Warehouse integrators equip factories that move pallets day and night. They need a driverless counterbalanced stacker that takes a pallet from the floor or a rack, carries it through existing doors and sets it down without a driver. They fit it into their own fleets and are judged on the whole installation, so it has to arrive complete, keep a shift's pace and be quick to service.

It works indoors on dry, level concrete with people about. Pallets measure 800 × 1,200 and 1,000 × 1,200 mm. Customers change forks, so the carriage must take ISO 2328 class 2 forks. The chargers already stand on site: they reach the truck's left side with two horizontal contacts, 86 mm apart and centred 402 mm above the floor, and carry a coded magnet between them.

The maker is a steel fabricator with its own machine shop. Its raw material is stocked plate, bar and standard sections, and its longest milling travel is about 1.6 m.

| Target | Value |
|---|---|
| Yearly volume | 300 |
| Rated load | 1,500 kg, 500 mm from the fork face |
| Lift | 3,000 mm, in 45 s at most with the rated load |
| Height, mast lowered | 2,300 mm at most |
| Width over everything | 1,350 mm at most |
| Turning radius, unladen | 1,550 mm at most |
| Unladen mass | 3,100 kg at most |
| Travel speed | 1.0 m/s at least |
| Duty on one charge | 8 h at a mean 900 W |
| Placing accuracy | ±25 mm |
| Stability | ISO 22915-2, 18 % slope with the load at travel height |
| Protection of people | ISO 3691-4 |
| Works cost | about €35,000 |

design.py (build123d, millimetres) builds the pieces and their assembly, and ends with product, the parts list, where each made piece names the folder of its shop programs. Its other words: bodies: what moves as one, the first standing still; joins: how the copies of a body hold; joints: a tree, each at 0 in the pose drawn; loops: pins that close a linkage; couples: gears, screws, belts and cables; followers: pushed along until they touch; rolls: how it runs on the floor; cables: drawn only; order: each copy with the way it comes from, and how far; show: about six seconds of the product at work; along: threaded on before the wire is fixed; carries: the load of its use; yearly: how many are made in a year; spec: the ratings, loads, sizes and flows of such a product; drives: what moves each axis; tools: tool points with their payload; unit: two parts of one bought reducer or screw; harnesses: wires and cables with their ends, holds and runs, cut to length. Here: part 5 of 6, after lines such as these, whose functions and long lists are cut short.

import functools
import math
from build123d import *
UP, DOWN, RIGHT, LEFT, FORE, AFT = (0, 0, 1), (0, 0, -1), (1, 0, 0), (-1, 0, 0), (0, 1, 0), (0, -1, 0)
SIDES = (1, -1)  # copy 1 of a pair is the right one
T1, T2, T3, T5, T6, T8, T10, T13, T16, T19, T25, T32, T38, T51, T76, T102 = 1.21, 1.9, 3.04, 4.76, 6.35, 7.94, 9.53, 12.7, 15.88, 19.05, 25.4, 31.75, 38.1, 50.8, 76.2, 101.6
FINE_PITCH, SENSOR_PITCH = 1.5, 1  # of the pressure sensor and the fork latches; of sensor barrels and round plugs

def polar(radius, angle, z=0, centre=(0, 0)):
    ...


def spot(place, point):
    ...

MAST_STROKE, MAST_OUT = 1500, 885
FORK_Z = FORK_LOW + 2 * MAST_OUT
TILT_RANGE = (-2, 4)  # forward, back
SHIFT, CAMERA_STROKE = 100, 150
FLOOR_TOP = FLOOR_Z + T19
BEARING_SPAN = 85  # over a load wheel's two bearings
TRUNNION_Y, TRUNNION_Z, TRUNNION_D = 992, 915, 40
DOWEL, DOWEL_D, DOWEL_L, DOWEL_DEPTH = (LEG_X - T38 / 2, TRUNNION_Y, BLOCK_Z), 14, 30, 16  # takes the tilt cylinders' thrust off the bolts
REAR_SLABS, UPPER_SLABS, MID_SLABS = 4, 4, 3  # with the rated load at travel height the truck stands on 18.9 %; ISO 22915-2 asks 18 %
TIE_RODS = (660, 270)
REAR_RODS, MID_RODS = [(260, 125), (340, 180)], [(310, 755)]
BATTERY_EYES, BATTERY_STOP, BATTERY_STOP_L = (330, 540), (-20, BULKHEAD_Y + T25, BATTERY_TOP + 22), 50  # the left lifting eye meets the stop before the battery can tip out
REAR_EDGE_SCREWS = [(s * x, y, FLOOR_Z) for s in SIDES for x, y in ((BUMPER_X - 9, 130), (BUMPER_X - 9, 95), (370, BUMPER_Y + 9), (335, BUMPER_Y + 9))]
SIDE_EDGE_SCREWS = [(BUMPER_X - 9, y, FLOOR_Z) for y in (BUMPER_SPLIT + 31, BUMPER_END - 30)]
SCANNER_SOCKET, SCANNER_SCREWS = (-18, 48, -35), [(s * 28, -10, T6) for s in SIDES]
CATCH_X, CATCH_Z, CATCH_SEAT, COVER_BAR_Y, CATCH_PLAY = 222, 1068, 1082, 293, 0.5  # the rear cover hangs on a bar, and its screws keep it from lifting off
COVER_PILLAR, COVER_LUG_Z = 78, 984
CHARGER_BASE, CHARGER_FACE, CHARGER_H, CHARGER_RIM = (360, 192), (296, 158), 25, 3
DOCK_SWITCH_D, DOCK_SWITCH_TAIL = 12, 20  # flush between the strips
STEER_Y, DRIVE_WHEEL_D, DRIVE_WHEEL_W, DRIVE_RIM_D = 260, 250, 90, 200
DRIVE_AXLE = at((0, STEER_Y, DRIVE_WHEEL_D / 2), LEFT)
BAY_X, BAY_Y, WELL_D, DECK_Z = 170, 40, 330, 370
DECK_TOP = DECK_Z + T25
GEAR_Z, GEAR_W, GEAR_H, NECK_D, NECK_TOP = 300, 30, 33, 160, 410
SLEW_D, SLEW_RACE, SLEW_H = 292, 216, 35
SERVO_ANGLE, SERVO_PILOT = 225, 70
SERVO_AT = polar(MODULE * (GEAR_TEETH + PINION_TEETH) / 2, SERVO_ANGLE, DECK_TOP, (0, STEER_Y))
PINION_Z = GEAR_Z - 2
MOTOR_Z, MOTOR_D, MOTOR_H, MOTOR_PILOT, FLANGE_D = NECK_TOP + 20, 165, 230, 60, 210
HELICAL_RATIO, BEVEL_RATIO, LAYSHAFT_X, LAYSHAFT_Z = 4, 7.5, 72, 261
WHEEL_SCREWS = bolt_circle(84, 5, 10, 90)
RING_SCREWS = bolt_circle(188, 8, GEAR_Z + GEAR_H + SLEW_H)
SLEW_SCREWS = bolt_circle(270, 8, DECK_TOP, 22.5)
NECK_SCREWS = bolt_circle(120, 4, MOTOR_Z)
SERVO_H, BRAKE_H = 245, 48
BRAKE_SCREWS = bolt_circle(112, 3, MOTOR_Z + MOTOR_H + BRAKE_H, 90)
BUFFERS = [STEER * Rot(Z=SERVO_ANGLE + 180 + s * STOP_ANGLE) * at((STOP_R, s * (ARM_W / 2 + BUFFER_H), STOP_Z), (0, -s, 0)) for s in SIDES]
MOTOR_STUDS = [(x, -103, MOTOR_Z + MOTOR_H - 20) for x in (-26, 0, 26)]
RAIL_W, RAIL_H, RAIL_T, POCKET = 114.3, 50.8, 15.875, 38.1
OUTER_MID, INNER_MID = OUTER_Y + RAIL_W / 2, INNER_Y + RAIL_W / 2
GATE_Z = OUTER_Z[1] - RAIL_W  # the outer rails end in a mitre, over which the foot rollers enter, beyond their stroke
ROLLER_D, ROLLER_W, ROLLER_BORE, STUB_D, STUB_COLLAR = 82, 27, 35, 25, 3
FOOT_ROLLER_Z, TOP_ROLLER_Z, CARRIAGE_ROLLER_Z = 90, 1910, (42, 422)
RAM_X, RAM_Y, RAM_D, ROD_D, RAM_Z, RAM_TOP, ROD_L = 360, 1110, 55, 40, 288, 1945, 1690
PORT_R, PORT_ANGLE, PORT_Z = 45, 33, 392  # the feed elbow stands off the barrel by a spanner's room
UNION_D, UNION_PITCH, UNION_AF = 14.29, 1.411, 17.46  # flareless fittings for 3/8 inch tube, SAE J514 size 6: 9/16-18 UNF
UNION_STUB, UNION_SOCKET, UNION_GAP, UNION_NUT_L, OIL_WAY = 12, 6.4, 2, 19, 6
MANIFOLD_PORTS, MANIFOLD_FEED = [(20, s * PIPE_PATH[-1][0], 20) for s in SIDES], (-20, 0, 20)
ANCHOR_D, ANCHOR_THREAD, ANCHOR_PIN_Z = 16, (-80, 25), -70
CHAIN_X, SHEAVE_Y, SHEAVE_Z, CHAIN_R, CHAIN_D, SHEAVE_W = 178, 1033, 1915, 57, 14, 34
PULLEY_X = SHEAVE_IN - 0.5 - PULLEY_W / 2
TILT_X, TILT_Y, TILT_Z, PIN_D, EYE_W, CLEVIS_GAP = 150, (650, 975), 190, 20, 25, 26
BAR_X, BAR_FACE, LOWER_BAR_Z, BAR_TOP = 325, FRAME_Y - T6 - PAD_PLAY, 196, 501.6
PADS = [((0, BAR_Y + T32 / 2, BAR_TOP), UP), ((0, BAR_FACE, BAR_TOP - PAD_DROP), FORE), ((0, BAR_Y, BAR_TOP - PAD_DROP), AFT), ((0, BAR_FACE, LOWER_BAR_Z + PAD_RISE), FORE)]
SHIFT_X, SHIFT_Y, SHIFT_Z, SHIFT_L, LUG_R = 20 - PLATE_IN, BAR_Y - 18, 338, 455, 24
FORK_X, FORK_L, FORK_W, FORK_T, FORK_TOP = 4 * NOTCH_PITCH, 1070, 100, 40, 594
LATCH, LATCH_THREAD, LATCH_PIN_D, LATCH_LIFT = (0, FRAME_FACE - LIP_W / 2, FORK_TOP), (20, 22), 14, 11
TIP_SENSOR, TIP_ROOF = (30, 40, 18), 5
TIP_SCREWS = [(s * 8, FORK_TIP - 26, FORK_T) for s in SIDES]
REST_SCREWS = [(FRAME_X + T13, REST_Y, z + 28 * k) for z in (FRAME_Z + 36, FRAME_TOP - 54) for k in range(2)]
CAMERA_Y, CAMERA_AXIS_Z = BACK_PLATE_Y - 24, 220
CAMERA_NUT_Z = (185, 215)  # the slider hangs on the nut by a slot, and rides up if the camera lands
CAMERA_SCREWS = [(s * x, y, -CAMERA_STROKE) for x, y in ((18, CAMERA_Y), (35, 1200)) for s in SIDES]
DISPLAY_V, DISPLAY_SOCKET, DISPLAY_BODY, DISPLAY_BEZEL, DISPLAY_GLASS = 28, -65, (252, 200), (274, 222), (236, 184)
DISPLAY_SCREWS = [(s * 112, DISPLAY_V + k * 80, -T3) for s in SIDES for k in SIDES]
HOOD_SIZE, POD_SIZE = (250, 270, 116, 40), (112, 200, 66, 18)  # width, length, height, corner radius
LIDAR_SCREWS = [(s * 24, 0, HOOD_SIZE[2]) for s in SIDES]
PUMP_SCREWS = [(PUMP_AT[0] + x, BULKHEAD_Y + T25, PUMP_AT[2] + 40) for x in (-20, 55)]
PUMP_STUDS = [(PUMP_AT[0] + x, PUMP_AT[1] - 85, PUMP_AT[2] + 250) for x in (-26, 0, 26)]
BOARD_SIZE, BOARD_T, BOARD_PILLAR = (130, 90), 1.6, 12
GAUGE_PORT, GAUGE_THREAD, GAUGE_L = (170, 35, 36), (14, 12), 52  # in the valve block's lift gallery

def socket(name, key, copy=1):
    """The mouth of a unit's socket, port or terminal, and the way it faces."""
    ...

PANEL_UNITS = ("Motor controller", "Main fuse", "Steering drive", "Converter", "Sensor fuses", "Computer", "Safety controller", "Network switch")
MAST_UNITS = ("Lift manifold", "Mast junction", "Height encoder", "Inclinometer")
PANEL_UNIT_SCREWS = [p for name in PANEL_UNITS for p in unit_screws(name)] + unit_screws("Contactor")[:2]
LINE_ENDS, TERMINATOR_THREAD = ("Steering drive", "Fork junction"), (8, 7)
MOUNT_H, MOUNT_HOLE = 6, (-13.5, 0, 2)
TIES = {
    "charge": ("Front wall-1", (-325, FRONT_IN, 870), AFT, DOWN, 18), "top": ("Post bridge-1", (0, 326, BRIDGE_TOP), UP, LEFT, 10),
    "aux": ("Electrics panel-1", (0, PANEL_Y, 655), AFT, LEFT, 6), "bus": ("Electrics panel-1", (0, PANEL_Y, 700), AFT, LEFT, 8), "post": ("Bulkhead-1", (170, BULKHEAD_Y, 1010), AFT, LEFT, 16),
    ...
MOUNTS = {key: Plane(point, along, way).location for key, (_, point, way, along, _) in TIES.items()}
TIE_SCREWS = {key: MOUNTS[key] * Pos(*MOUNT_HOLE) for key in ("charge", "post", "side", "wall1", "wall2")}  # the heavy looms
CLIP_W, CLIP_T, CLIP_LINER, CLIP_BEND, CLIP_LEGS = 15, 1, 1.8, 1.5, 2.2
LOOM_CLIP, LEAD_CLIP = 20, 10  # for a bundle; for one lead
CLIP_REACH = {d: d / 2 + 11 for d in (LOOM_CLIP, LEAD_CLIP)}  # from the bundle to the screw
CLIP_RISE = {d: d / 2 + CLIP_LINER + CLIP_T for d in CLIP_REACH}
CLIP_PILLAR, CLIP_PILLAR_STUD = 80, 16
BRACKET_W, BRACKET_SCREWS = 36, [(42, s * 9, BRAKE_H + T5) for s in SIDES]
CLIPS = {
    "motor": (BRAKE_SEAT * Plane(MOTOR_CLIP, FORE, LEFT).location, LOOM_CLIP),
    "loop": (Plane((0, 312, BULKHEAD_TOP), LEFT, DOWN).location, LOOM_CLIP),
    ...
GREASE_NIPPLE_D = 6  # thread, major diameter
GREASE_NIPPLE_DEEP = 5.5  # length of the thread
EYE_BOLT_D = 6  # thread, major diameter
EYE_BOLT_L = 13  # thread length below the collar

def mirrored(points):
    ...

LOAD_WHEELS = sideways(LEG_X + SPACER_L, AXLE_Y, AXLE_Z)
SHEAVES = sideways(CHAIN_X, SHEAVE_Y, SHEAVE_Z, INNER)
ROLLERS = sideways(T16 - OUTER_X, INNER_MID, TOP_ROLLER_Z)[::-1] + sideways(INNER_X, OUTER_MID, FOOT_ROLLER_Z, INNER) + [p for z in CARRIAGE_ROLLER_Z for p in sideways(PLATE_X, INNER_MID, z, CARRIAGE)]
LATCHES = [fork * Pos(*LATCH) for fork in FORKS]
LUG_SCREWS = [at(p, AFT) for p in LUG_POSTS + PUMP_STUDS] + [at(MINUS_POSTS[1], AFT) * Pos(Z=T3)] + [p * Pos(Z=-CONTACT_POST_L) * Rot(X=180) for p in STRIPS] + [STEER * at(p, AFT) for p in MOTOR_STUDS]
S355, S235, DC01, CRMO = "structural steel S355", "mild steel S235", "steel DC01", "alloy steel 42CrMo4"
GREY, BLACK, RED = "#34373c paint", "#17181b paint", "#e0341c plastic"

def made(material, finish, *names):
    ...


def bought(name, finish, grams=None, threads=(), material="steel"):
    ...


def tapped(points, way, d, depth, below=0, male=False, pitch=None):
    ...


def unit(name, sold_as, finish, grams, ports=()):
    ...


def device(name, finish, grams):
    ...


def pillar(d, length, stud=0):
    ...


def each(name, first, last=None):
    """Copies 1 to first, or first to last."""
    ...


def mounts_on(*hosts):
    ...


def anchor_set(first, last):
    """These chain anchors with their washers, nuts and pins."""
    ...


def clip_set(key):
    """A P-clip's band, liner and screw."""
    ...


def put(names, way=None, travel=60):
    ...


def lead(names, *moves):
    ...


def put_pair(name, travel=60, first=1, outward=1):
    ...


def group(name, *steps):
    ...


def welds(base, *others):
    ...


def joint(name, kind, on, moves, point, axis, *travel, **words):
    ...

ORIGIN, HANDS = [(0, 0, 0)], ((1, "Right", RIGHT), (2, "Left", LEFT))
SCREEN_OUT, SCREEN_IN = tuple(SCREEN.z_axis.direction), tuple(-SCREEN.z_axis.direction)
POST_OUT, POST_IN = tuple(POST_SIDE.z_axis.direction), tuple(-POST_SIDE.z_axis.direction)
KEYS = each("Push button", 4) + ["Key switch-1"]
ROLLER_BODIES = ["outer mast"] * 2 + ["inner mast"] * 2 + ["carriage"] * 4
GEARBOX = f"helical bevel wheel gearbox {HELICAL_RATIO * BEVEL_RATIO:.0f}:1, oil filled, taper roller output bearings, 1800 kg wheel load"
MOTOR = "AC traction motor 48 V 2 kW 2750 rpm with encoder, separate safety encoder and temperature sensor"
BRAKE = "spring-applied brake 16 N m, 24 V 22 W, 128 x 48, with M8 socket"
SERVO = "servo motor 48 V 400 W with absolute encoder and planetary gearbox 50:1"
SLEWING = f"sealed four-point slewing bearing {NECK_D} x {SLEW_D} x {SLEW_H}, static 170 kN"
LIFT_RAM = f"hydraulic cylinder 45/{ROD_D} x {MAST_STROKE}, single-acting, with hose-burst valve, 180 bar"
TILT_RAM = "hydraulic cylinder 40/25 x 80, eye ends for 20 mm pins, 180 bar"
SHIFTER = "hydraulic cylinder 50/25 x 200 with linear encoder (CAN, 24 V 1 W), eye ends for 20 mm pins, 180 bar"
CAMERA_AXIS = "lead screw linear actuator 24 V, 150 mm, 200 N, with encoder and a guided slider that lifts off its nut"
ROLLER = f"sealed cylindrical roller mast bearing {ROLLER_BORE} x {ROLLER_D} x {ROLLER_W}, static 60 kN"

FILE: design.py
SPHERICAL = "maintenance-free spherical plain bearing GE 35, 35 x 55 x 25, dynamic 80 kN"
PLUNGER = "spring index plunger M20 x 1.5 with hardened 14 mm pin and pull knob"
BEARING = "double-row ball bearing 3305-2RS, 25 x 62 x 25.4"
PACK = "hydraulic power pack 48 V 3 kW, gear pump 8 l/min, 180 bar, filter and 8 l tank with breather"
P_CLIP = {d: f"retaining clamp DIN 3016-1 with rubber profile, {d} x {CLIP_W}, for M6" for d in CLIP_REACH}
DISPLAY, PROJECTOR = "12 inch touch display, PoE 12 W", "blue LED line projector 24 V 6 W"
SCREWS = {
    "ISO4762 M3x6": ["Board screw"], "ISO4762 M5x12": ["Panel unit screw", "Wall unit screw", "Deck unit screw", "Mast unit screw", "Carriage unit screw", "Fork junction screw", "Loom bracket screw"],
    "ISO4762 M6x12": ["Bus bar screw", "Terminal screw"], "ISO4762 M6x60": ["Brake screw"],
    "ISO4762 M8x12": ["Blanking screw"], "ISO4762 M8x20": ["Carrier screw", "Keeper screw"],
    "ISO4762 M8x30": ["Battery screw", "Charging block screw", "Motor screw", "Servo screw"], "ISO4762 M8x35": ["Battery clamp screw"],
    "ISO4762 M10x25": ["Post screw"], "ISO4762 M10x30": ["Backrest screw"], "ISO4762 M10x45": ["Deck screw", "Power pack screw"], "ISO4762 M10x90": ["Gear screw"],
    "ISO4762 M12x40": ["Wheel screw"], "ISO4762 M12x50": ["Cylinder foot screw"], "ISO4762 M12x70": ["Rod screw"], "ISO4762 M16x140": ["Trunnion bolt"],
    "ISO7380 M3x6": ["Rating plate screw"], "ISO7380 M5x8": ["Handle screw", "Face screw"], "ISO7380 M5x16": ["Hose keeper screw"],
    "ISO7380 M5x12": ["Screen screw", "Dome screw", "Tie mount screw", "Visor screw"], "ISO7380 M6x12": ["Cover screw", "Strap screw", "Head plate screw", "Pillar screw", "Clip screw"],
    "ISO7380 M6x16": ["Door screw", "Edge screw", "Guard screw", "Box screw", "Panel screw", "Cable shelf screw"], "ISO7380 M8x20": ["Hatch screw"],
    "ISO10642 M4x12": ["Tip sensor screw"], "ISO10642 M5x12": ["Shelf screw"], "ISO10642 M6x16": ["Wear strip screw", "Strip screw"], "ISO10642 M6x20": ["Runner screw"], "ISO10642 M8x20": ["Axle cap screw", "Pad screw"], "ISO10642 M8x35": ["Flange screw"], "ISO10642 M10x50": ["Hook screw"],
    f"ROD M16x{TIE_RODS[0]}": ["Long tie rod"], f"ROD M16x{TIE_RODS[1]}": ["Short tie rod"], "ISO4032 M16": ["Tie rod nut", "Anchor nut"], "ISO4035 M16": ["Anchor jam nut"],
}
LOCKS = {"Cover screw": " with nylon patch", "Anchor nut": "", "Anchor jam nut": "",  # a jam nut locks each anchor's load nut, and a split pin keeps both on
         **dict.fromkeys(("Board screw", "Bus bar screw", "Terminal screw"), " with captive spring washer")}

PIECES = {
    **made(S355, GREY, "Floor plate", "Right wall", "Left wall", "Right skirt", "Left skirt", "Hatch post", "Bay cheek", "Drive deck", "Bulkhead", "Front wall", "Post bridge", "Cover lug", "Right side rail", "Left side rail",
           "Upright", "Wheel arch", "Wheel cheek", "Box seat", "Tilt anchor", "Door stop", "Trunnion block", "Steering stop block", "Button support", "Bay wall", "Cover bar"),
    **made(S235, GREY, "Rear scanner guard", "Front scanner guard", "Front scanner skirt", "Front scanner shoe", "Belly plate", "Hatch", "Rear counterweight", "Upper counterweight", "Middle counterweight", "Battery tray", "Battery clamp", "Battery door", "Right wheel box", "Left wheel box", "Right box lid", "Left box lid",
           "Post", "Post front", "Post foot", "Post cap", "Screen bracket", "Screen back", "Head plate"),
    **made(DC01, GREY, "Hood band", "Hood lid", "Pod band", "Pod lid"),
    **made(S355, BLACK, "Right outer rail", "Left outer rail", "Lower tie", "Middle tie", "Upper tie", "Tilt lug", "Trunnion lug", "Roller head", "Mast gusset", "Cylinder foot", "Right inner rail", "Left inner rail", "Flange bar", "Flange extension",
           "Inner tie", "Crosspiece", "Crosspiece band", "Sheave cheek", "Roller stub", "Roller plate", "Carriage back plate", "Chain lug", "Upper carriage bar", "Lower carriage bar", "Upper fork bar", "Lower fork bar", "Frame stile", "Hanger", "Lower hook", "Shift anchor", "Shift lug"),
    **made(S235, BLACK, "Bumper carrier", "Backrest hoop", "Backrest foot", "Backrest rail", "Backrest bar", "Camera shelf"),
    **made(S235, "zinc steel", "Right lift pipe", "Left lift pipe", "Bearing spacer", "Axle cap", "Loom bracket", "Cable shelf"),
    **made(DC01, "#c9c9c4 paint", "Backrest visor"),
    **made(CRMO, "zinc steel", "Load axle", "Trunnion", "Cylinder pin", "Pulley pin", "Sheave pin"),
    **made(CRMO, "blackened steel", "Steering gear", "Steering pinion", "Chain sheave"),
    **made(S355, "blackened steel", "Load wheel hub", "Drive wheel rim", "Motor flange", "Steering stop arm"),
    **made("phosphor bronze", "bronze", "Thrust pad"),
    **made("copper", "nickel", "Charging strip"),
    **made("copper", "copper", "Contact post"),
    **made("copper", "tin", "Positive bus bar", "Negative bus bar", "Fuse link bar"),
    **made("aluminium 5052-H32", "aluminium", "Electrics panel", "Rating plate", "Type plate"),
    **made("acetal (POM)", "#202124 plastic", "Charging block", "Hose pulley", "Hose keeper", "Wear strip", "Battery runner"),
    **made("ABS", RED, "Rear cover", "Top cover", "Cover catch"),
    **made("ABS", "#33363c plastic", "Screen housing"),
    **made("FR4", "green plastic", "Interface board"),
    **{name: {"bought": size + LOCKS.get(name, " with thread lock")} for size, names in SCREWS.items() for name in names},
    "Battery": bought("lithium iron phosphate battery 48 V 160 Ah with management unit (CAN, key switch input), thermistors, 125 A fuse and two 10 A auxiliary outputs", "#2d4f86 paint", 105000),
    "Door handle": bought("recessed pull handle 76 x 122", "stainless steel", 180, material="stainless steel"),
    "Rear safety edge": bought("pressure-sensitive safety edge 30 x 44 on an aluminium rail, U-shaped", "black rubber", 1900, tapped(REAR_EDGE_SCREWS, UP, 6, 12, T6), "aluminium"),
    "Side safety edge": bought("pressure-sensitive safety edge 30 x 44 on an aluminium rail, 609 long", "black rubber", 850, tapped(SIDE_EDGE_SCREWS, UP, 6, 12, T6), "aluminium"),
    "Safety scanner": bought("safety laser scanner 270 degrees with four field-select inputs, 24 V 6 W", "#1d2330 plastic", 800, tapped(SCANNER_SCREWS, UP, 6, 12, T6), "aluminium"),
    "Side camera": bought("fisheye camera M20, PoE 3 W", "#24262a plastic", 160, tapped(ORIGIN, UP, 20, T25, male=True), "aluminium"),
    "Obstacle sensor": device("ultrasonic sensor M22, 24 V 1 W", "black plastic", 45),
    "Fork tip sensor": bought("photoelectric fork-tip sensor with background suppression, range 500 mm, 24 V 1 W, with 3 m lead", "stainless steel", 90, tapped(TIP_SCREWS, UP, 4, 9, TIP_ROOF), "stainless steel"),
    "Dock switch": bought("coded magnetic safety switch M12 x 1, two channels, 24 V, with 3 m lead", "#5b5e63 plastic", 40, tapped(ORIGIN, DOWN, DOCK_SWITCH_D, CHARGER_H, male=True, pitch=SENSOR_PITCH), "stainless steel"),
    "Bus terminator": bought("CAN terminating plug M8, 120 ohm", "black plastic", 6, tapped(ORIGIN, UP, *TERMINATOR_THREAD, male=True, pitch=SENSOR_PITCH), "brass"),
    "Emergency stop button": device("emergency stop button 22 mm, 40 mm head, twist release, 2 NC, short body", "red plastic", 60),
    "Push button": device("push button 22 mm, 24 V, 1 NO", "stainless steel", 25),
    "Key switch": device("key switch 22 mm, two latched positions, 1 NO", "black plastic", 45),
    "Pendant plug": device("pendant connector 22 mm, 8 poles", "#e8b020 plastic", 50),
    "Rear camera": device("navigation camera M22, PoE 3 W", "#24262a plastic", 130),
    "Sounder": device("sounder 22 mm, 24 V 1 W", "#a9adb3 plastic", 40),
    "Signal lamp": device("green LED signal lamp 50 mm, 24 V 2 W", "#59e39a plastic", 70),
    "Line projector": device(PROJECTOR, "#1b1d22 plastic", 220),
    "Projector lens": bought(PROJECTOR, "#3f8cff plastic", 15, material="PC"),
    "Panel nut": bought("panel nut M22 x 1", "zinc steel", 8, tapped([(0, 0, 4)], UP, 22, 4)),
    "Battery stop": pillar(8, BATTERY_STOP_L, 12), "Cover pillar": pillar(6, COVER_PILLAR, 10), "Hood pillar": pillar(6, HOOD_SIZE[2]), "Pod pillar": pillar(6, POD_SIZE[2]), "Board pillar": pillar(3, BOARD_PILLAR, 5),
    "Load tyre": bought("polyurethane press-on tyre 210/160 x 95 on a steel band, 95 Shore A, 2200 kg", "#5a4a2c plastic", 3580, material="polyurethane"),
    "Drive tyre": bought("polyurethane press-on tyre 250/200 x 90 on a steel band, 92 Shore A, 1800 kg", "#5a4a2c plastic", 4300, material="polyurethane"),
    "Wheel bearing inner ring": bought(BEARING, "steel", 130), "Wheel bearing outer ring": bought(BEARING, "steel", 220),
    "Sheave bearing inner ring": bought(BEARING, "steel", 130), "Sheave bearing outer ring": bought(BEARING, "steel", 220),
    "Gearbox housing": bought(GEARBOX, "#4b5058 paint", 26000, tapped(RING_SCREWS, UP, 10, 28, GEAR_H + SLEW_H) + tapped(NECK_SCREWS, UP, 8, 24, 20), "cast iron"),
    "Gearbox input": bought(GEARBOX, "steel", 950), "Gearbox layshaft": bought(GEARBOX, "steel", 1000),
    "Gearbox output": bought(GEARBOX, "steel", 4000, tapped(WHEEL_SCREWS, UP, 12, 28, 20)),
    "Slewing bearing inner ring": bought(SLEWING, "steel", 4200), "Slewing bearing outer ring": bought(SLEWING, "steel", 7900, tapped(SLEW_SCREWS, UP, 10, SLEW_H, T25)),
    "Steering buffer": bought("polyurethane buffer 30 x 10 with M8 stud, 5 kN", "black rubber", 25, tapped(ORIGIN, UP, 8, 16, male=True)),
    "Traction motor stator": bought(MOTOR, "aluminium", 15000, tapped(MOTOR_STUDS, AFT, 6, 14) + tapped(BRAKE_SCREWS, UP, 6, 16, BRAKE_H), "aluminium"),
    "Traction motor rotor": bought(MOTOR, "steel", 7000),
    "Brake": bought(BRAKE, "zinc steel", 2500, tapped([(x, y, BRAKE_H) for x, y, _ in BRACKET_SCREWS], UP, 5, 12)), "Brake disc": bought(BRAKE, "steel", 300),
    "Steering servo": bought(SERVO, "black paint", 5200), "Steering servo shaft": bought(SERVO, "steel", 650, tapped([(0, 0, PINION_Z - DECK_TOP)], DOWN, 8, 24)),
    "Trunnion bush": bought(SPHERICAL, "steel", 125), "Trunnion ball": bought(SPHERICAL, "steel", 115), "Trunnion dowel": {"bought": f"ISO2338 {DOWEL_D}x{DOWEL_L}"},
    "Fork": bought(f"forged fork arm {FORK_W} x {FORK_T} x {FORK_L}, ISO 2328 class 2B, with sensor pocket and cable bore, proof-tested to ISO 2330, 1250 kg at 500 mm", "#26272a paint", None, tapped([LATCH], UP, LATCH_THREAD[0], LATCH_THREAD[1] + 3, pitch=FINE_PITCH), CRMO),
    "Fork latch": bought(PLUNGER, "zinc steel", None, tapped(ORIGIN, UP, *LATCH_THREAD, male=True, pitch=FINE_PITCH)), "Fork latch pin": bought(PLUNGER, "zinc steel"),
    "Grease nipple": bought("grease nipple M6, DIN 71412 A, straight", "zinc steel", 3.1, tapped(ORIGIN, UP, GREASE_NIPPLE_D, GREASE_NIPPLE_DEEP, male=True)),
    "Draw wire eye": bought("eye bolt M6, 75 kg, steel C15E, zinc-plated", "zinc steel", 45, tapped(ORIGIN, UP, EYE_BOLT_D, EYE_BOLT_L, male=True)),
    "Union nut": bought("flareless tube nut 9/16-18 UNF with ferrule for 3/8 inch tube, SAE J514", "zinc steel", None, tapped(ORIGIN, DOWN, UNION_D, UNION_STUB - UNION_GAP, pitch=UNION_PITCH)),
    "Hose elbow": bought("90 degree swept hose end with swivel nut 9/16-18 UNF, SAE J514, for DN6 hose", "zinc steel", None, tapped(ORIGIN, DOWN, UNION_D, UNION_STUB - UNION_GAP, pitch=UNION_PITCH)),
    "Pipe clip": bought("stainless band clamp 12 x 0.7", "stainless steel", material="stainless steel") | {"flexible": True},
    "Pressure sensor": bought("pressure sensor 250 bar, M14 x 1.5, CAN, 24 V 1 W", "stainless steel", 90, tapped(ORIGIN, UP, *GAUGE_THREAD, male=True, pitch=FINE_PITCH), "stainless steel"),
    "Tilt cylinder barrel": bought(TILT_RAM, BLACK, 1900), "Tilt cylinder rod": bought(TILT_RAM, "chrome", 1300),
    "Lift cylinder barrel": bought(LIFT_RAM, BLACK, 11500, tapped(ORIGIN, DOWN, 12, 22) + tapped([(PORT_R, 0, PORT_Z - RAM_Z)], DOWN, UNION_D, UNION_STUB, male=True, pitch=UNION_PITCH)),
    "Lift cylinder rod": bought(LIFT_RAM, "chrome", 16700, tapped(ORIGIN, UP, 12, 28)),
    "Shift cylinder barrel": bought(SHIFTER, BLACK, 3300), "Shift cylinder rod": bought(SHIFTER, "chrome", 1650),
    "Cylinder strap": bought("pipe saddle clamp 55 mm", "zinc steel", 130),
    "Tie mount": bought("adhesive cable tie mount 34 x 28 with screw hole", "black plastic", 2, material="PA6"),
    "Loom clip": bought(P_CLIP[LOOM_CLIP], "zinc steel", 13), "Loom clip liner": bought(P_CLIP[LOOM_CLIP], "black rubber", 2.8, material="rubber"),
    "Lead clip": bought(P_CLIP[LEAD_CLIP], "zinc steel", 9), "Lead clip liner": bought(P_CLIP[LEAD_CLIP], "black rubber", 1.5, material="rubber"),
    "Clip pillar": pillar(6, CLIP_PILLAR, CLIP_PILLAR_STUD), "Loom grommet": bought("rubber grommet 50 x 56 for a 25 mm wall", "black rubber", material="rubber"),
    "Cover sleeve": bought("flanged compression sleeve 6.4 x 8 x 3", "blackened steel"), "Charging block sleeve": bought("flanged compression sleeve 8.4 x 12 x 16", "zinc steel"),
    "Cable grommet": bought("ribbed push-in cable bush 16 x 19 x 6", "black plastic", 1, material="PA6"), "Long grommet": bought("ribbed push-in cable bush 16 x 19 x 19", "black plastic", 2, material="PA6"),
    "Screen gasket": bought("self-adhesive EPDM foam strip 6 x 3", "black rubber", 5, material="EPDM"),
    "Keeper washer": bought("large washer 8.4 x 30 x 3", "zinc steel"),
    "Chain anchor": bought("chain anchor M16 on leaf chain BL544, 66 kN", "blackened steel", 350, tapped([(0, 0, ANCHOR_THREAD[1])], UP, ANCHOR_D, ANCHOR_THREAD[1] - ANCHOR_THREAD[0], male=True)),
    "Anchor washer": {"bought": "ISO7089 M16"}, "Anchor split pin": bought("opened split pin ISO1234 4 x 25, in 16 mm pin, zinc-plated steel", "zinc steel", 2.9, material="mild steel") | {"set": True},  # its legs are bent after fitting
    "Roller inner ring": bought(ROLLER, "steel", 220), "Mast roller": bought(ROLLER, "steel", 620),
    "Roller shim": bought("laminated peel shim 9 x 42, 2 mm in leaves of 0.05", "steel"),

    "Camera nut": bought(CAMERA_AXIS, "bronze", 110, material="bronze"), "Camera slider": bought(CAMERA_AXIS, "aluminium", 700, tapped(CAMERA_SCREWS[:2], DOWN, 5, 12, T5), "aluminium"),
    "Pallet camera": bought("3D time-of-flight camera, PoE 10 W", "#2c2e33 paint", 450, tapped(CAMERA_SCREWS[2:], DOWN, 5, 12, T5), "aluminium"),
    "Display": bought(DISPLAY, "#191a1e plastic", 2100, tapped([(u, v - DISPLAY_V, 0) for u, v, _ in DISPLAY_SCREWS], DOWN, 5, 12), "aluminium"),
    "Display glass": bought(DISPLAY, "#666a96 plastic", 220, material="glass"),
    "Pendant": bought("hand pendant 24 V with enabling switch and holding magnet", "#f0b019 plastic", 450, material="ABS"),
    "Navigation lidar": bought("3D dome lidar 360 degrees, PoE 10 W", "#15161a plastic", 520, tapped([(x, y, 0) for x, y, _ in LIDAR_SCREWS], DOWN, 5, 14), "aluminium"),
    "Hydraulic power pack": bought(PACK, "aluminium", 27500, tapped(PUMP_STUDS, AFT, 6, 14) + tapped(PUMP_SCREWS, FORE, 10, 22, T25), "aluminium"),
    **unit("Motor controller", "AC motor controller 48 V 200 A with key input, precharge, isolated CAN and isolated safe torque off", "#22252a paint", 2400),
    **unit("Contactor", "DC contactor 48 V 200 A, 24 V coil, with mirror contact", "#c9b98f plastic", 450),
    **unit("Main fuse", "slow fuse 100 A 80 V in a covered holder", "#8a2a22 plastic", 200),
    **unit("Steering drive", "servo drive 48 V 15 A with fuse, isolated CAN and isolated safe torque off", "#22252a paint", 450),
    **unit("Converter", "isolated DC-DC converter 48 V to 24 V 300 W, four outputs fused at 5 A", "aluminium", 650),
    **unit("Sensor fuses", "fuse block 24 V with a feed-through and two slow 1 A fuses", "#8a2a22 plastic", 90),
    **unit("Computer", "fanless industrial computer 24 V 60 W with wireless LAN", "#3b4450 paint", 1400),
    **unit("Safety controller", "two-channel safety controller 24 V 8 W with speed monitor, brake and contactor outputs, and two sensor supply inputs", "#e3c21c plastic", 720),
    **unit("Steering switch", "two-channel inductive safety switch 40 x 40, 24 V 1 W", "#e3c21c plastic", 150),
    **unit("Network switch", "Ethernet switch with 7 PoE ports, 24 V 60 W", "#39566e paint", 600),
    **unit("Valve block", "proportional valve block with CAN driver, 24 V: lift with relief at 140 bar, lower, tilt with load holding, shift, main relief 180 bar", "zinc steel", 11000,
           tapped([GAUGE_PORT], RIGHT, GAUGE_THREAD[0], GAUGE_THREAD[1] + 3, pitch=FINE_PITCH)),
    **unit("Lift manifold", "tee manifold with three flareless fittings 9/16-18 UNF, SAE J514", "zinc steel", 800,
           [t for points, way in ((MANIFOLD_PORTS, LEFT), ([MANIFOLD_FEED], RIGHT)) for t in tapped(points, way, UNION_D, UNION_STUB, male=True, pitch=UNION_PITCH)]),
    **unit("Mast junction", "bulkhead junction for two DN5 hoses and one hybrid cable", BLACK, 500),
    **unit("Height encoder", "draw-wire absolute encoder 3 m, CAN, 24 V 2 W", BLACK, 950),
    **unit("Inclinometer", "inclinometer (tilt encoder), CAN, 24 V 1 W", BLACK, 140),
    **unit("Carriage junction", "carriage junction for two DN5 hoses, with sensor hub", BLACK, 650),
    **unit("Load switch", "laser distance switch (pallet in place), 24 V 1 W", BLACK, 90),
    **unit("Fork junction", "CAN input module for two sensors, 24 V 1 W", BLACK, 190),
    **unit("Camera axis", CAMERA_AXIS, "#2c3038 paint", 2300),
}

PIECES["Floor plate"]["threads"] = tapped([(*p, FLOOR_TOP) for p in mirrored(REAR_RODS + MID_RODS)], UP, 16, T19)

BODIES = {
    "chassis": ["Floor plate-1"],
    "steering": ["Gearbox housing-1", "Steering gear-1", "Slewing bearing inner ring-1", *each("Gear screw", 8), "Motor flange-1", *each("Flange screw", 4), "Steering stop arm-1", "Traction motor stator-1",
                 *each("Motor screw", 4), "Brake-1", *each("Brake screw", 3), "Loom bracket-1", *each("Loom bracket screw", 2), *clip_set("motor"), *each("Terminal screw", len(LUG_SCREWS) - 2, len(LUG_SCREWS))],
    "drive wheel": ["Gearbox output-1", "Drive wheel rim-1", "Drive tyre-1", *each("Wheel screw", 5)],
    "layshaft": ["Gearbox layshaft-1"],
    "traction rotor": ["Traction motor rotor-1", "Gearbox input-1", "Brake disc-1"],
    "steering pinion": ["Steering servo shaft-1", "Steering pinion-1", "Keeper washer-7", "Keeper screw-7"],
    **{f"{hand.lower()} load wheel": [f"Load wheel hub-{n}", f"Load tyre-{n}", *each("Wheel bearing outer ring", 2 * n - 1, 2 * n)] for n, hand, _ in HANDS},
    "outer mast": ["Right outer rail-1", "Left outer rail-1", "Lower tie-1", "Middle tie-1", "Upper tie-1", "Right lift pipe-1", "Left lift pipe-1", *each("Tilt lug", 4), *each("Strap screw", 4), *each("Union nut", 4), *each("Mast unit screw", 8),
                   *mounts_on("Right outer rail-1", "Left outer rail-1", "Middle tie-1"), "Hose elbow-1", *anchor_set(1, 2),
                   *[c for name in ("Trunnion lug", "Roller head", "Mast gusset", "Cylinder foot", "Trunnion", "Trunnion ball", "Pipe clip", "Lift cylinder barrel", "Cylinder foot screw", "Cylinder strap") for c in each(name, 2)],
                   *[c for name in ("Cylinder pin", "Keeper washer", "Keeper screw") for c in each(name, 3, 4)], *[f"{name}-1" for name in MAST_UNITS]],
    "inner mast": ["Right inner rail-1", "Left inner rail-1", *each("Flange bar", 4), *each("Flange extension", 4), "Inner tie-1", "Crosspiece-1", "Crosspiece band-1", "Hose keeper-1", *each("Hose keeper screw", 2), "Draw wire eye-1", *each("Sheave cheek", 4), "Pulley pin-1", "Sheave pin-1",
                   *each("Sheave bearing inner ring", 2), *each("Bearing spacer", 5, 8), *each("Keeper washer", 5, 6), *each("Keeper screw", 5, 6), *each("Lift cylinder rod", 2), *each("Rod screw", 2)],
    "carriage": [*each("Roller plate", 2), "Carriage back plate-1", *each("Chain lug", 2), "Upper carriage bar-1", "Lower carriage bar-1", *each("Wear strip", 4), *each("Wear strip screw", 12), *each("Grease nipple", 2), *anchor_set(3, 4),
                 *mounts_on("Carriage back plate-1"), "Shift cylinder barrel-1", *each("Shift anchor", 2), "Cylinder pin-5", "Keeper washer-8", "Keeper screw-8", "Camera axis-1", "Carriage junction-1", "Load switch-1", *each("Carriage unit screw", 6)],
    "fork frame": ["Upper fork bar-1", "Lower fork bar-1", *each("Frame stile", 2), *each("Hanger", 2), "Lower hook-1", *each("Hook screw", 2), "Shift cylinder rod-1", *each("Shift lug", 2), "Cylinder pin-6", "Keeper washer-9", "Keeper screw-9", *each("Fork", 2), *each("Fork latch", 2),
                   "Backrest hoop-1", *each("Backrest foot", 2), "Backrest rail-1", *each("Backrest bar", 6), *each("Backrest screw", 8), *each("Grease nipple", 3, 6), "Backrest visor-1", *each("Visor screw", 2),
                   *each("Fork tip sensor", 2), *each("Tip sensor screw", 4), "Fork junction-1", *each("Fork junction screw", 2), "Bus terminator-2"],
    **{f"fork latch {n}": [f"Fork latch pin-{n}"] for n in (1, 2)},
    "camera nut": ["Camera nut-1"],
    "pallet camera": ["Camera slider-1", "Camera shelf-1", "Pallet camera-1", *each("Shelf screw", 4)],
    "hose pulley": ["Hose pulley-1"],
    **{f"sheave {n}": [f"Chain sheave-{n}", f"Sheave bearing outer ring-{n}"] for n in (1, 2)},
    **{f"tilt {part} {n}": [f"Tilt cylinder {part}-{n}"] for n in (1, 2) for part in ("barrel", "rod")},
    **{f"roller {n}": [f"Mast roller-{n}"] for n in range(1, 9)},
}
for n, body in enumerate(ROLLER_BODIES, 1):
    BODIES[body] += [f"{name}-{n}" for name in ("Roller stub", "Roller inner ring", "Roller shim", "Thrust pad", "Pad screw")]

JOINTS = [
    joint("steering", "hinge", "chassis", "steering", (0, STEER_Y, DECK_Z - SLEW_H / 2), UP, -90, 90),  # the servo's limits; the buffers stand at STOP_ANGLE
    joint("traction", "hinge", "steering", "drive wheel", DRIVE_AXLE.position, LEFT),
    joint("tilt", "hinge", "chassis", "outer mast", (0, TRUNNION_Y, TRUNNION_Z), RIGHT, *TILT_RANGE),
    joint("lift", "slide", "outer mast", "inner mast", (0, INNER_MID, TOP_ROLLER_Z), UP, -MAST_OUT, MAST_STROKE - MAST_OUT, after={"camera lift": CAMERA_STROKE}),  # the controller draws the camera up first; should that fail, it rides up on its float
    joint("carriage lift", "slide", "inner mast", "carriage", (0, INNER_MID, FORK_Z + CARRIAGE_ROLLER_Z[0]), UP, -MAST_OUT, MAST_STROKE - MAST_OUT),
    joint("side shift", "slide", "carriage", "fork frame", (0, SHIFT_Y, FORK_Z + BAR_TOP), RIGHT, -SHIFT, SHIFT),
    joint("camera lift", "slide", "carriage", "camera nut", (0, CAMERA_Y, FORK_Z + CAMERA_NUT_Z[1]), UP, 0, CAMERA_STROKE),
    joint("camera float", "slide", "carriage", "pallet camera", (0, CAMERA_Y, FORK_Z + 100), UP, 0, CAMERA_STROKE),
    *[joint(f"fork latch {n}", "slide", "fork frame", f"fork latch {n}", LATCHES[n - 1].position, UP, 0, LATCH_LIFT, holds_by=[f"Fork latch pin-{n}", f"Fork latch-{n}"]) for n in (1, 2)],
    joint("layshaft", "hinge", "steering", "layshaft", (LAYSHAFT_X, STEER_Y, LAYSHAFT_Z - 30), UP),
    joint("traction rotor", "hinge", "steering", "traction rotor", (0, STEER_Y, MOTOR_Z + MOTOR_H / 2), UP),
    joint("steering pinion", "hinge", "chassis", "steering pinion", SERVO_AT, UP),
    joint("hose pulley", "hinge", "inner mast", "hose pulley", (PULLEY_X, SHEAVE_Y, SHEAVE_Z + MAST_OUT), RIGHT),
    *[joint(f"{hand.lower()} load wheel", "hinge", "chassis", f"{hand.lower()} load wheel", spot(LOAD_WHEELS[n - 1], (0, 0, BEARING_SPAN / 2)), LEFT) for n, hand, _ in HANDS],
    *[joint(f"sheave {n}", "hinge", "inner mast", f"sheave {n}", SHEAVES[n - 1].position, RIGHT) for n in (1, 2)],
    *[joint(f"tilt barrel {n}", "hinge", "chassis", f"tilt barrel {n}", (way[0] * TILT_X, TILT_Y[0], TILT_Z), RIGHT, -3, 3) for n, _, way in HANDS],
    *[joint(f"tilt rod {n}", "slide", f"tilt barrel {n}", f"tilt rod {n}", (way[0] * TILT_X, TILT_Y[1], TILT_Z), FORE, -27, 53) for n, _, way in HANDS],
    *[joint(f"roller {n}", "hinge", body, f"roller {n}", spot(ROLLERS[n - 1], (0, 0, STUB_COLLAR + ROLLER_W / 2)), RIGHT) for n, body in enumerate(ROLLER_BODIES, 1)],
]

JOINS = [  # MAG fillet welds; the flange bars have full-penetration K welds, run from both sides, with a 5 mm cap toward the track; so have the roller heads' mitres, ground flush inside, the frame stiles, ground flush on the fork face, and the roller plates at the upper carriage bar; TIG on the head's sheet
    *welds("Bay wall-1", "Floor plate-1", "Drive deck-1", *each("Bay cheek", 2)), *welds("Post bridge-1", "Cover bar-1"), *welds("Wheel cheek-1", "Front scanner shoe-1"),
    *welds("Floor plate-1", "Belly plate-1", "Bulkhead-1", "Front wall-1", *each("Bay cheek", 2), *each("Tilt anchor", 4), *each("Hatch post", 2)),
    *welds("Bulkhead-1", *each("Bay cheek", 2), "Drive deck-1", "Post bridge-1", *each("Button support", 2)), *welds("Drive deck-1", *each("Bay cheek", 2), *each("Steering stop block", 2)), *welds("Front wall-1", *each("Cover lug", 2), *each("Upright", 2)),
    *welds("Right wall-1", *each("Door stop", 2)), *welds("Left skirt-1", "Rear scanner guard-1"), *welds("Front scanner guard-1", "Wheel cheek-1", "Front scanner skirt-1"),
    *welds("Motor flange-1", "Steering stop arm-1"), *welds("Roller plate-2", *each("Shift anchor", 2)), *welds("Frame stile-1", *each("Shift lug", 2)),
    *welds("Lower tie-1", *each("Tilt lug", 4)), *welds("Crosspiece-1", "Crosspiece band-1", *each("Sheave cheek", 4)),
    *welds("Upper fork bar-1", *each("Frame stile", 2), *each("Hanger", 2)), *welds("Lower fork bar-1", *each("Frame stile", 2)),
    *welds("Backrest rail-1", *each("Backrest foot", 2), *each("Backrest bar", 6)), *welds("Backrest hoop-1", *each("Backrest foot", 2), *each("Backrest bar", 6)),
    *welds("Post-1", "Post front-1", "Post foot-1", "Post cap-1", *each("Screen bracket", 2)), *welds("Post front-1", "Post foot-1", "Post cap-1"), *welds("Hood band-1", "Hood lid-1"),
    ["Drive tyre-1", "Drive wheel rim-1", "press"], ["Pendant-1", "Post-1", "magnet"], ["Screen gasket-1", "Screen back-1", "glue"], *[[f"Tie mount-{n}", tie[0], "glue"] for n, tie in enumerate(TIES.values(), 1)],
    *[[f"Roller inner ring-{n}", f"Roller stub-{n}", "press"] for n in range(1, 9)], ["Type plate-1", "Upright-2", "glue"], *[[grommet, "Bulkhead-1", "snap"] for grommet in each("Loom grommet", 3)],
    *[[*clip_set(key)[:2], "clamp"] for key in CLIPS],
]
for n, hand, _ in HANDS:
    JOINS += [
        *welds(f"{hand} wall-1", "Floor plate-1", "Bulkhead-1", "Front wall-1", f"{hand} skirt-1", f"{hand} side rail-1"), *welds(f"{hand} skirt-1", "Floor plate-1", f"Hatch post-{n}"),
        *welds(f"Wheel arch-{n}", f"Upright-{n}", f"{hand} side rail-1", f"Wheel cheek-{n}", f"Box seat-{n}"), *welds(f"{hand} wheel box-1", f"{hand} box lid-1"), *welds(f"Pod band-{n}", f"Pod lid-{n}"),
        *welds(f"{hand} outer rail-1", "Lower tie-1", "Middle tie-1", "Upper tie-1", f"Trunnion lug-{n}", f"Roller head-{n}", f"Cylinder foot-{n}"), *welds("Middle tie-1", f"Trunnion lug-{n}"),
        *welds(f"Roller head-{n}", "Upper tie-1", f"Mast gusset-{n}", f"Roller stub-{n}"), *welds("Upper tie-1", f"Mast gusset-{n}"),
        *welds(f"{hand} inner rail-1", "Inner tie-1", "Crosspiece-1", *each("Flange bar", 2 * n - 1, 2 * n), *each("Flange extension", 2 * n - 1, 2 * n), f"Roller stub-{n + 2}"),
        *[[f"Flange extension-{k}", f"Flange bar-{k}", "weld"] for k in (2 * n - 1, 2 * n)],
        *welds(f"Roller plate-{n}", "Carriage back plate-1", f"Chain lug-{n}", "Upper carriage bar-1", "Lower carriage bar-1", f"Roller stub-{n + 4}", f"Roller stub-{n + 6}"),
        [f"Load tyre-{n}", f"Load wheel hub-{n}", "press"], *[[ring, f"Load wheel hub-{n}", "press"] for ring in each("Wheel bearing outer ring", 2 * n - 1, 2 * n)],
        [f"Sheave bearing outer ring-{n}", f"Chain sheave-{n}", "press"], [f"Trunnion-{n}", f"Trunnion lug-{n}", "press"], [f"Trunnion bush-{n}", f"Trunnion block-{n}", "press"], [f"Trunnion dowel-{n}", f"Upright-{n}", "press"],
        [f"Cable grommet-{n}", f"{hand} wheel box-1", "press"], [f"Long grommet-{n}", "Front wall-1", "press"], [f"Long grommet-{n + 2}", "Floor plate-1", "press"],  # pushed in by hand and held by their ribs
        [f"{hand} lift pipe-1", f"Lift cylinder barrel-{n}", "crimp"], [f"{hand} lift pipe-1", "Lift manifold-1", "crimp"],  # the ferrules under the union nuts
        [f"Pipe clip-{n}", f"Lift cylinder barrel-{n}", "clamp"], [f"Pipe clip-{n}", f"{hand} lift pipe-1", "clamp"], [f"Cover catch-{n}", "Rear cover-1", "glue"],
    ]


def fit_rollers(first, last):
    return [put(names, ROLLERS[n - 1].z_axis.direction, 40) for n in range(first, last + 1) for names in ([f"Roller inner ring-{n}", f"Mast roller-{n}"], f"Roller shim-{n}", f"Thrust pad-{n}", f"Pad screw-{n}")]


def fit_pin(pin, keeper, way, travel, *moves):
    return [lead(pin, Vector(way) * -travel, *moves), put(f"Keeper washer-{keeper}", way, 10), put(f"Keeper screw-{keeper}", way, 22)]


def fit_mounts(*hosts):
    return [put(f"Tie mount-{n}", tie[2]) for n, tie in enumerate(TIES.values(), 1) if tie[0] in hosts]


def fit_clips(*keys):
    return [put(names, CLIPS[key][0].z_axis.direction, 20) for key in keys for names in (clip_set(key)[:2], clip_set(key)[2])]


def fit_device(names, nut, way):
    return [put(names, way, 30), put(f"Panel nut-{nut}", -Vector(way), 26)]


ORDER = [
    # chassis weldment
    group("drive bay", put("Bay wall-1"), *put_pair("Bay cheek"), put("Drive deck-1", UP)),  # its seats are milled before it goes in
    put("Floor plate-1"), put("Belly plate-1", DOWN), put("Bulkhead-1", UP), put("@drive bay", UP), put(each("Steering stop block", 2) + each("Button support", 2), UP), put(each("Tilt anchor", 4), UP), put("Front wall-1", UP), put(each("Cover lug", 2), AFT), put("Post bridge-1", UP), put("Cover bar-1", UP),
    *[put(f"{hand} {name}-1", way) for name in ("wall", "skirt", "side rail") for _, hand, way in HANDS], put(each("Hatch post", 2), UP), put(each("Upright", 2), FORE), put(each("Wheel arch", 2), FORE),
    *put_pair("Wheel cheek"), put(each("Box seat", 2), UP), put(each("Door stop", 2), RIGHT), put("Rear scanner guard-1", (-1, -1, 0)), put("Front scanner guard-1", RIGHT), put("Front scanner skirt-1", RIGHT), put("Front scanner shoe-1", RIGHT),
    put(each("Trunnion dowel", 2), UP), put("Rating plate-1", RIGHT), put(each("Rating plate screw", 4), RIGHT), put("Type plate-1", LEFT), put("Face screw-6", FORE), put(each("Loom grommet", 3), AFT),
    *fit_mounts("Front wall-1", "Post bridge-1", "Bulkhead-1", "Drive deck-1", "Right wall-1", "Right side rail-1", *each("Upright", 2)),
    *[put(f"Tie mount screw-{n}", place.z_axis.direction, 20) for n, place in enumerate(TIE_SCREWS.values(), 1)], put(each("Long grommet", 2), FORE), put(each("Long grommet", 3, 4), UP),
    # load wheels
    *[step for n, hand, way in HANDS for step in (
        group(f"load wheel {n}", put(f"Load wheel hub-{n}"), put(f"Load tyre-{n}", way, 100), *[put([f"Wheel bearing {ring} ring-{2 * n - k}" for ring in ("inner", "outer")], Vector(way) * s, 30) for k, s in enumerate(SIDES)],
              *[put(f"Bearing spacer-{2 * n - k}", Vector(way) * s, 30) for k, s in enumerate(SIDES)]),
        put(f"@load wheel {n}", FORE, 230), put(f"Load axle-{n}", -Vector(way), 170), put(f"Axle cap-{n}", FORE, 150), put(f"Axle cap screw-{n}", way))],
    # drive and steering, with the chassis on stands
    group("drive wheel", put("Drive wheel rim-1"), put("Drive tyre-1", LEFT, 100)),
    group("drive unit", put(["Gearbox housing-1", "Gearbox input-1", "Gearbox layshaft-1", "Gearbox output-1"]), put("@drive wheel", LEFT, 180), put(each("Wheel screw", 5), LEFT, 80), put("Steering gear-1", UP, 120),
          put(["Slewing bearing inner ring-1", "Slewing bearing outer ring-1"], UP, 90), put(each("Gear screw", 8), UP, 140)),
    put("@drive unit", DOWN, 420), put(each("Deck screw", 8), UP),
    *[lead(f"Steering buffer-{n}", place.z_axis.direction * 20, (0, 0, 200)) for n, place in enumerate(BUFFERS, 1)],
    group("motor flange", put("Motor flange-1"), put("Steering stop arm-1", polar(1, SERVO_ANGLE + 180))), put("@motor flange", UP), put(each("Flange screw", 4), UP),
    # tilt cylinders, counterweights and bumper
    *[step for n, _, way in HANDS for step in (put([f"Tilt cylinder barrel-{n}", f"Tilt cylinder rod-{n}"], FORE, 220), *fit_pin(f"Cylinder pin-{n}", n, way, 70))],
    *[lead(each("Rear counterweight", 2 * k + 1, 2 * k + 2), (0, 0, 330), (0, -520, 0)) for k in range(REAR_SLABS)], *[put(slab, UP, 1000) for slab in each("Middle counterweight", MID_SLABS)],
    put(each("Short tie rod", 2), UP, 350), put(each("Tie rod nut", 5, 6), UP),
    put("Bumper carrier-1", DOWN), put(each("Carrier screw", 10), DOWN, 25), put("Rear safety edge-1", DOWN, 30), *put_pair("Side safety edge"), put(each("Edge screw", 12), UP, 20),
    put("Safety scanner-1", (-1, -1, 0), 120), put("Safety scanner-2", AFT, 130), put(each("Guard screw", 4), UP, 20),
    group("charging plate", put("Charging block-1"), put("Dock switch-1", RIGHT), put(each("Contact post", 2), RIGHT), put(each("Charging block sleeve", 2) + each("Charging strip", 2), LEFT), put(each("Strip screw", 2), LEFT)),
    put("@charging plate", LEFT), put(each("Charging block screw", 2) + each("Blanking screw", 6), LEFT),
    # hydraulics and electrics
    put("Hydraulic power pack-1", AFT, 480), put(each("Power pack screw", 2), FORE), group("valves", put("Valve block-1"), put("Pressure sensor-1", RIGHT)), put("@valves", AFT), put("Contactor-2", AFT), lead(each("Wall unit screw", 4), (0, -100, 0), (0, 0, 550)),
    put("Steering switch-1", UP), put(each("Deck unit screw", 2), UP),
    group("panel", put("Electrics panel-1"), *fit_mounts("Electrics panel-1"), put([f"{name}-1" for name in PANEL_UNITS] + ["Motor controller-2", "Contactor-1"], AFT), put(each("Panel unit screw", len(PANEL_UNIT_SCREWS)), AFT, 80),
          put(["Positive bus bar-1", "Negative bus bar-1", "Fuse link bar-1"], AFT), put(each("Bus bar screw", 6), AFT), put(each("Board pillar", 6), AFT), put("Interface board-1", AFT), put(each("Board screw", 6), AFT), put("Bus terminator-1", RIGHT, 20)),
    put("@panel", AFT, 480), put(each("Panel screw", 6), AFT, 480), put(each("Clip pillar", 2), AFT),
    lead(["Traction motor stator-1", "Traction motor rotor-1"], (0, 0, 70), (0, -400, 0)), put(each("Motor screw", 4), UP, 700), lead(["Brake-1", "Brake disc-1"], (0, 0, 40), (0, -350, 0)), put(each("Brake screw", 3), UP, 70),
    put("Loom bracket-1", UP), put(each("Loom bracket screw", 2), UP),
    group("steering servo", put(["Steering servo-1", "Steering servo shaft-1"]), put("Steering pinion-1", DOWN), put("Keeper washer-7", DOWN), put("Keeper screw-7", DOWN)),
    put("@steering servo", UP, 800), put(each("Servo screw", 4), UP, 35),
    *[put(f"Terminal screw-{n}", place.z_axis.direction, 15) for n, place in enumerate(LUG_SCREWS, 1)],
    *[put(each("Upper counterweight", 2 * k + 1, 2 * k + 2), AFT, 300) for k in range(UPPER_SLABS)], put(each("Long tie rod", 4), UP, 750), put(each("Tie rod nut", 4), UP),
    put("Battery tray-1", RIGHT, 850), put(["Battery clamp-1", *each("Battery runner", 2)], UP), put(each("Battery clamp screw", 2) + each("Runner screw", 4), UP),
    put("Battery-1", RIGHT, 850), put(each("Battery screw", 2), UP), put("Battery stop-1", FORE, 20), put("Cable shelf-1", FORE), put(each("Cable shelf screw", 2), FORE), *put_pair("Side camera"),
    # wheel boxes; the left one goes on before the lift cylinder's elbow stands over it
    *[group(f"wheel box {n}", put(f"{hand} wheel box-1"), put(f"{hand} box lid-1", UP), put(f"Cable grommet-{n}", AFT), *fit_device(f"Obstacle sensor-{n}", 14 + n, FORE)) for n, hand, _ in HANDS],
    put("@wheel box 2", UP), put(each("Box screw", 3, 4), AFT),
    # mast, built lying down; each weldment is painted before its rollers go on
    group("carriage", put("Carriage back plate-1"), *put_pair("Roller plate"), put(each("Chain lug", 2), AFT), put(each("Shift anchor", 2), FORE), put(["Upper carriage bar-1", "Lower carriage bar-1"], FORE), *put_pair("Roller stub", first=5), *put_pair("Roller stub", first=7),
          *fit_rollers(5, 8), *[step for n, (_, way) in enumerate(PADS, 1) for step in (put(f"Wear strip-{n}", way), put(each("Wear strip screw", 3 * n - 2, 3 * n), way))],
          put(each("Grease nipple", 2), AFT, 20), put(["Camera axis-1", "Camera slider-1", "Camera nut-1"], AFT), put("Carriage junction-1", AFT), put(each("Carriage unit screw", 4), AFT),
          put("Load switch-1", FORE), put(each("Carriage unit screw", 5, 6), FORE), *fit_mounts("Carriage back plate-1")),
    group("inner mast", put(["Right inner rail-1", "Left inner rail-1"]), put(each("Flange bar", 2), RIGHT), put(each("Flange bar", 3, 4), LEFT),
          put(each("Flange extension", 2), RIGHT), put(each("Flange extension", 3, 4), LEFT), put("Inner tie-1", AFT), *put_pair("Roller stub", first=3),
          put("Crosspiece-1", UP), put(each("Sheave cheek", 4), DOWN), put("Crosspiece band-1", AFT, 170), *fit_rollers(3, 4), put(["Hose keeper-1", "Draw wire eye-1"], DOWN), put(each("Hose keeper screw", 2), DOWN),
          *[step for n, _, way in HANDS for step in (group(f"sheave {n}", put(f"Chain sheave-{n}"), put([f"Sheave bearing inner ring-{n}", f"Sheave bearing outer ring-{n}"], way),
                                                           put(f"Bearing spacer-{2 * n + 3}", -Vector(way)), put(f"Bearing spacer-{2 * n + 4}", way)), put(f"@sheave {n}", DOWN, 120))],
          put("Hose pulley-1", DOWN), *fit_pin("Pulley pin-1", 5, RIGHT, 140), *fit_pin("Sheave pin-1", 6, LEFT, 90)),
    group("mast", put(["Right outer rail-1", "Left outer rail-1"]), put("Lower tie-1", AFT), put(each("Tilt lug", 4) + each("Trunnion lug", 2), AFT), put(["Middle tie-1", "Upper tie-1"], AFT), *put_pair("Roller head"),
          put(each("Mast gusset", 2), AFT), *put_pair("Cylinder foot"), *put_pair("Roller stub", outward=-1), *put_pair("Trunnion"), *fit_rollers(1, 2),
          lead("@inner mast", (0, 0, GATE_Z + RAIL_T + ROLLER_D / 2 + 6 - FOOT_ROLLER_Z - MAST_OUT), (0, 300, 0)), lead("@carriage", (0, 0, -1380), (0, 300, 0)),
          *[put([f"Lift cylinder barrel-{n}", f"Lift cylinder rod-{n}"], FORE, 120) for n in (1, 2)], put(each("Cylinder foot screw", 2), DOWN), *put_pair("Cylinder strap", 80), *put_pair("Strap screw"), *put_pair("Strap screw", first=3),
          put(each("Rod screw", 2), UP, 80), put(each("Anchor washer", 4), UP, 30), put(each("Anchor nut", 4), UP, 30), put(each("Chain anchor", 4), UP, 105),
          put(each("Anchor washer", 5, 8), DOWN), put(each("Anchor nut", 5, 8), DOWN), put(each("Anchor jam nut", 4), DOWN), put(each("Anchor split pin", 4), FORE, 32),
          *[step for n, _, way in HANDS for step in (group(f"trunnion block {n}", put(f"Trunnion block-{n}"), put([f"Trunnion bush-{n}", f"Trunnion ball-{n}"], -Vector(way))), put(f"@trunnion block {n}", way))]),
    lead("@mast", (0, 0, DOWEL_DEPTH), (0, 400, 0)), *[lead(each("Trunnion bolt", 2 * n - 1, 2 * n), (0, 0, 145), Vector(way) * 150) for n, _, way in HANDS], *[step for n, _, way in HANDS for step in fit_pin(f"Cylinder pin-{n + 2}", n + 2, way, 70)],
    *[step for n, hand, way in HANDS for step in (group(f"lift pipe {n}", put(f"{hand} lift pipe-1"), put(f"Union nut-{2 * n - 1}", DOWN, 20), put(f"Union nut-{2 * n}", AFT, 20)), lead(f"@lift pipe {n}", (0, 0, 20), Vector(way) * 480))],
    put(each("Pipe clip", 2)) | {"in_place": "wound"}, put([f"{name}-1" for name in MAST_UNITS], AFT), put(each("Mast unit screw", 8), UP, 300), put("Hose elbow-1", AFT, 20),
    *fit_mounts("Right outer rail-1", "Left outer rail-1", "Middle tie-1"),
    # side shifter, forks and backrest
    group("fork frame", put("Lower fork bar-1"), put(each("Frame stile", 2), UP), put("Upper fork bar-1", UP), put(each("Hanger", 2) + each("Shift lug", 2), AFT), put(each("Grease nipple", 3, 4), UP), put(each("Grease nipple", 5, 6), AFT),
          put("Fork junction-1", AFT), put(each("Fork junction screw", 2), AFT), put("Bus terminator-2", UP, 20)),
    put(["Shift cylinder barrel-1", "Shift cylinder rod-1"], FORE, 90), *fit_pin("Cylinder pin-5", 8, DOWN, 70, (0, -20, 0), (0, 0, 200)),
    put("@fork frame", RIGHT, 760), put("Lower hook-1", DOWN), put(each("Hook screw", 2), FORE), *fit_pin("Cylinder pin-6", 9, DOWN, 70, (0, -20, 0), (0, 0, 200)),
    *put_pair("Fork", 260), *[put([f"Fork latch-{n}", f"Fork latch pin-{n}"], UP) for n in (1, 2)], put(each("Fork tip sensor", 2), FORE), put(each("Tip sensor screw", 4), UP),
    group("backrest", put("Backrest rail-1"), *put_pair("Backrest foot"), put(each("Backrest bar", 6), UP), put("Backrest hoop-1", FORE)),
    put("@backrest", FORE), *[step for k in range(len(REST_SCREWS)) for step in put_pair("Backrest screw", 35, first=2 * k + 1)], put("Backrest visor-1", UP), put(each("Visor screw", 2), AFT, 20),
    put("Camera shelf-1", DOWN), put("Pallet camera-1", FORE), put(each("Shelf screw", 4), DOWN),
    # post, screen and head
    group("screen", put("Screen housing-1"), *[step for n, key in enumerate(KEYS, 1) for step in fit_device(key, 7 + n, SCREEN_OUT)]),
    group("hood", put("Hood band-1"), put("Hood lid-1", UP), put("Navigation lidar-1", UP), put(each("Dome screw", 2), DOWN),
          *fit_device("Rear camera-1", 1, AFT), *fit_device("Sounder-1", 3, AFT), *fit_device(["Line projector-3", "Projector lens-3"], 2, AFT)),
    *[group(f"pod {n}", put(f"Pod band-{n}"), put(f"Pod lid-{n}", UP), *fit_device(f"Signal lamp-{n}", 3 + n, way), *fit_device([f"Line projector-{n}", f"Projector lens-{n}"], 5 + n, way)) for n, _, way in HANDS],
    group("post", put("Post-1"), put("Post front-1", FORE), put("Post foot-1", DOWN), put("Post cap-1", UP), put(each("Screen bracket", 2), AFT), put("Pendant plug-1", POST_OUT), lead("Panel nut-17", Vector(POST_IN) * 80, (0, 0, -260))),
    put("@post", UP), put(each("Post screw", 4), UP), put("Screen back-1", SCREEN_OUT), put(each("Screen screw", 4), SCREEN_OUT), put("Screen gasket-1", SCREEN_OUT),
    put("Head plate-1", UP), *fit_mounts("Head plate-1"), put(each("Face screw", 7, 10), DOWN, 20), put(each("Head plate screw", 4), UP), *fit_clips(*CLIPS),
    put(each("Hood pillar", 2) + each("Pod pillar", 4), UP), put(each("Pillar screw", 6), DOWN, 20),
    put("@screen", SCREEN_OUT), put(["Display-1", "Display glass-1"], SCREEN_OUT, 80), put(each("Screen screw", 5, 8), SCREEN_IN, 20),
    put("@hood", UP, 130), put("@pod 1", UP, 80), put("@pod 2", UP, 80), put(each("Pillar screw", 7, 12), UP), put("Pendant-1", POST_OUT),
    # right wheel box and covers
    put("@wheel box 1", UP), put(each("Box screw", 2), AFT), put(each("Face screw", 4), RIGHT), put("Face screw-5", FORE),
    put(each("Cover pillar", 4), UP), group("top cover", put("Top cover-1"), *fit_device("Emergency stop button-1", 13, UP), *fit_device("Emergency stop button-2", 14, UP)),
    lead("@top cover", (0, 0, 126), (0, 135, 0), (950, 0, 0)), put(each("Cover sleeve", 4), UP, 30), put(each("Cover screw", 4), UP, 30),
    group("rear cover", put("Rear cover-1"), put(each("Cover catch", 2), DOWN)), lead("@rear cover", (0, 0, CATCH_SEAT - CATCH_Z + 4), (0, -350, 0)), put(each("Cover sleeve", 5, 6), AFT), put(each("Cover screw", 5, 6), AFT),
    put("Hatch-1", AFT, 30), put(each("Hatch screw", 4), AFT), put("Battery door-1", RIGHT), put(each("Door screw", 4), RIGHT), put("Door handle-1", RIGHT), put(each("Handle screw", 4), RIGHT),
]

# ---------------------------------------------------------------- wiring and hoses
CORE_COLOURS = ("brown", "blue", "white", "black", "grey", "pink", "green", "yellow", "red", "violet")
ROUND_PINS = {"M8 3": "134", "M8 4": "1324", "M12 4": "1324"}  # in the order of the cores; IEC 60947-5-2: plus on 1, 0 V on 3, signals on 2 and 4
SUPPLY, CAN, PHASES = ("+24V", "GND"), ("CANH", "CANL"), "UVW"
FIELDS = ("FIELD_A1", "FIELD_A2", "FIELD_B1", "FIELD_B2")
REAR_SUPPLY, FRONT_SUPPLY = ("+24V_REAR", "GND"), ("+24V_FRONT", "GND")  # each behind a 1 A fuse
PENDANT_BUS = ("TX", "RX")  # a slow serial line to the safety controller
BUS_CABLE, MOVING_BUS_CABLE = "screened twisted pair cable", "screened twisted pair robot cable"
OPEN_BAY, CLOSING = "Tie rod nut-4", "Head plate screw-4"  # before the battery and its tray; before the screen, the hood and the covers


def end(copy, by, point, out, **words):
    return {"on": copy, "by": by, "at": tuple(point), "out": tuple(out), **words}


def plug(name, key, by, copy=1, **words):
    return end(f"{name}-{copy}", by, *socket(name, key, copy), keyed="coded and labelled", **words)


def lug(copy, point, out, stud=AFT):
    return end(copy, "ring M6", point, out, row=stud)


def behind(copy, place, by="JST XH 2", depth=24):
    return end(copy, by, spot(place, (0, 0, -depth)), -place.z_axis.direction, keyed="by the length of its branch")


def header(ref):
    return {"board": "Interface board-1", "ref": ref}


def ties(*keys):
    return {key: {"tie": f"Tie mount-{list(TIES).index(key) + 1}", "at": spot(MOUNTS[key], (0, 0, MOUNT_H + TIES[key][4] / 2)), "along": TIES[key][3]} for key in keys}


def clips(*keys):
    return {key: {"by": clip_set(key)[1], "at": spot(place, (0, 0, CLIP_RISE[d])), "along": tuple(place.y_axis.direction)} for key, (place, d) in CLIPS.items() if key in keys}


def breakout(point, along):
    return {"at": tuple(point), "along": tuple(along)}


def splice(point, along):
    return {"by": "splice"} | breakout(point, along)


def cable(a, b, nets, amps, mm2=0.34, kind="cable", first=1):
    """Its cores take the places 1, 2, ... at the second end."""
    return {"kind": f"{len(nets)}x{mm2} {kind}", "from": a, "to": b, "cores": [[net, str(first + k), str(k + 1), CORE_COLOURS[k], amps] for k, net in enumerate(nets)]}


def leads(a, b, nets, pins, amps, size="AWG22"):
    return [[net, f"{a}.{pin}", f"{b}.{k + 1}", f"{size} {CORE_COLOURS[k]}", amps] for k, (net, pin) in enumerate(zip(nets, pins))]


def ethernet(a, b):
    return {"kind": "Cat6 flex", "d": 4, "from": a, "to": b, "amps": 0.3}


def contact(terminal, place):
    """The pin of a place: on M8 and M12 plugs of three or four poles in the standard's order, on others as counted."""
    pins = ROUND_PINS.get(terminal.get("by"))
    return pins[int(place) - 1] if pins else place
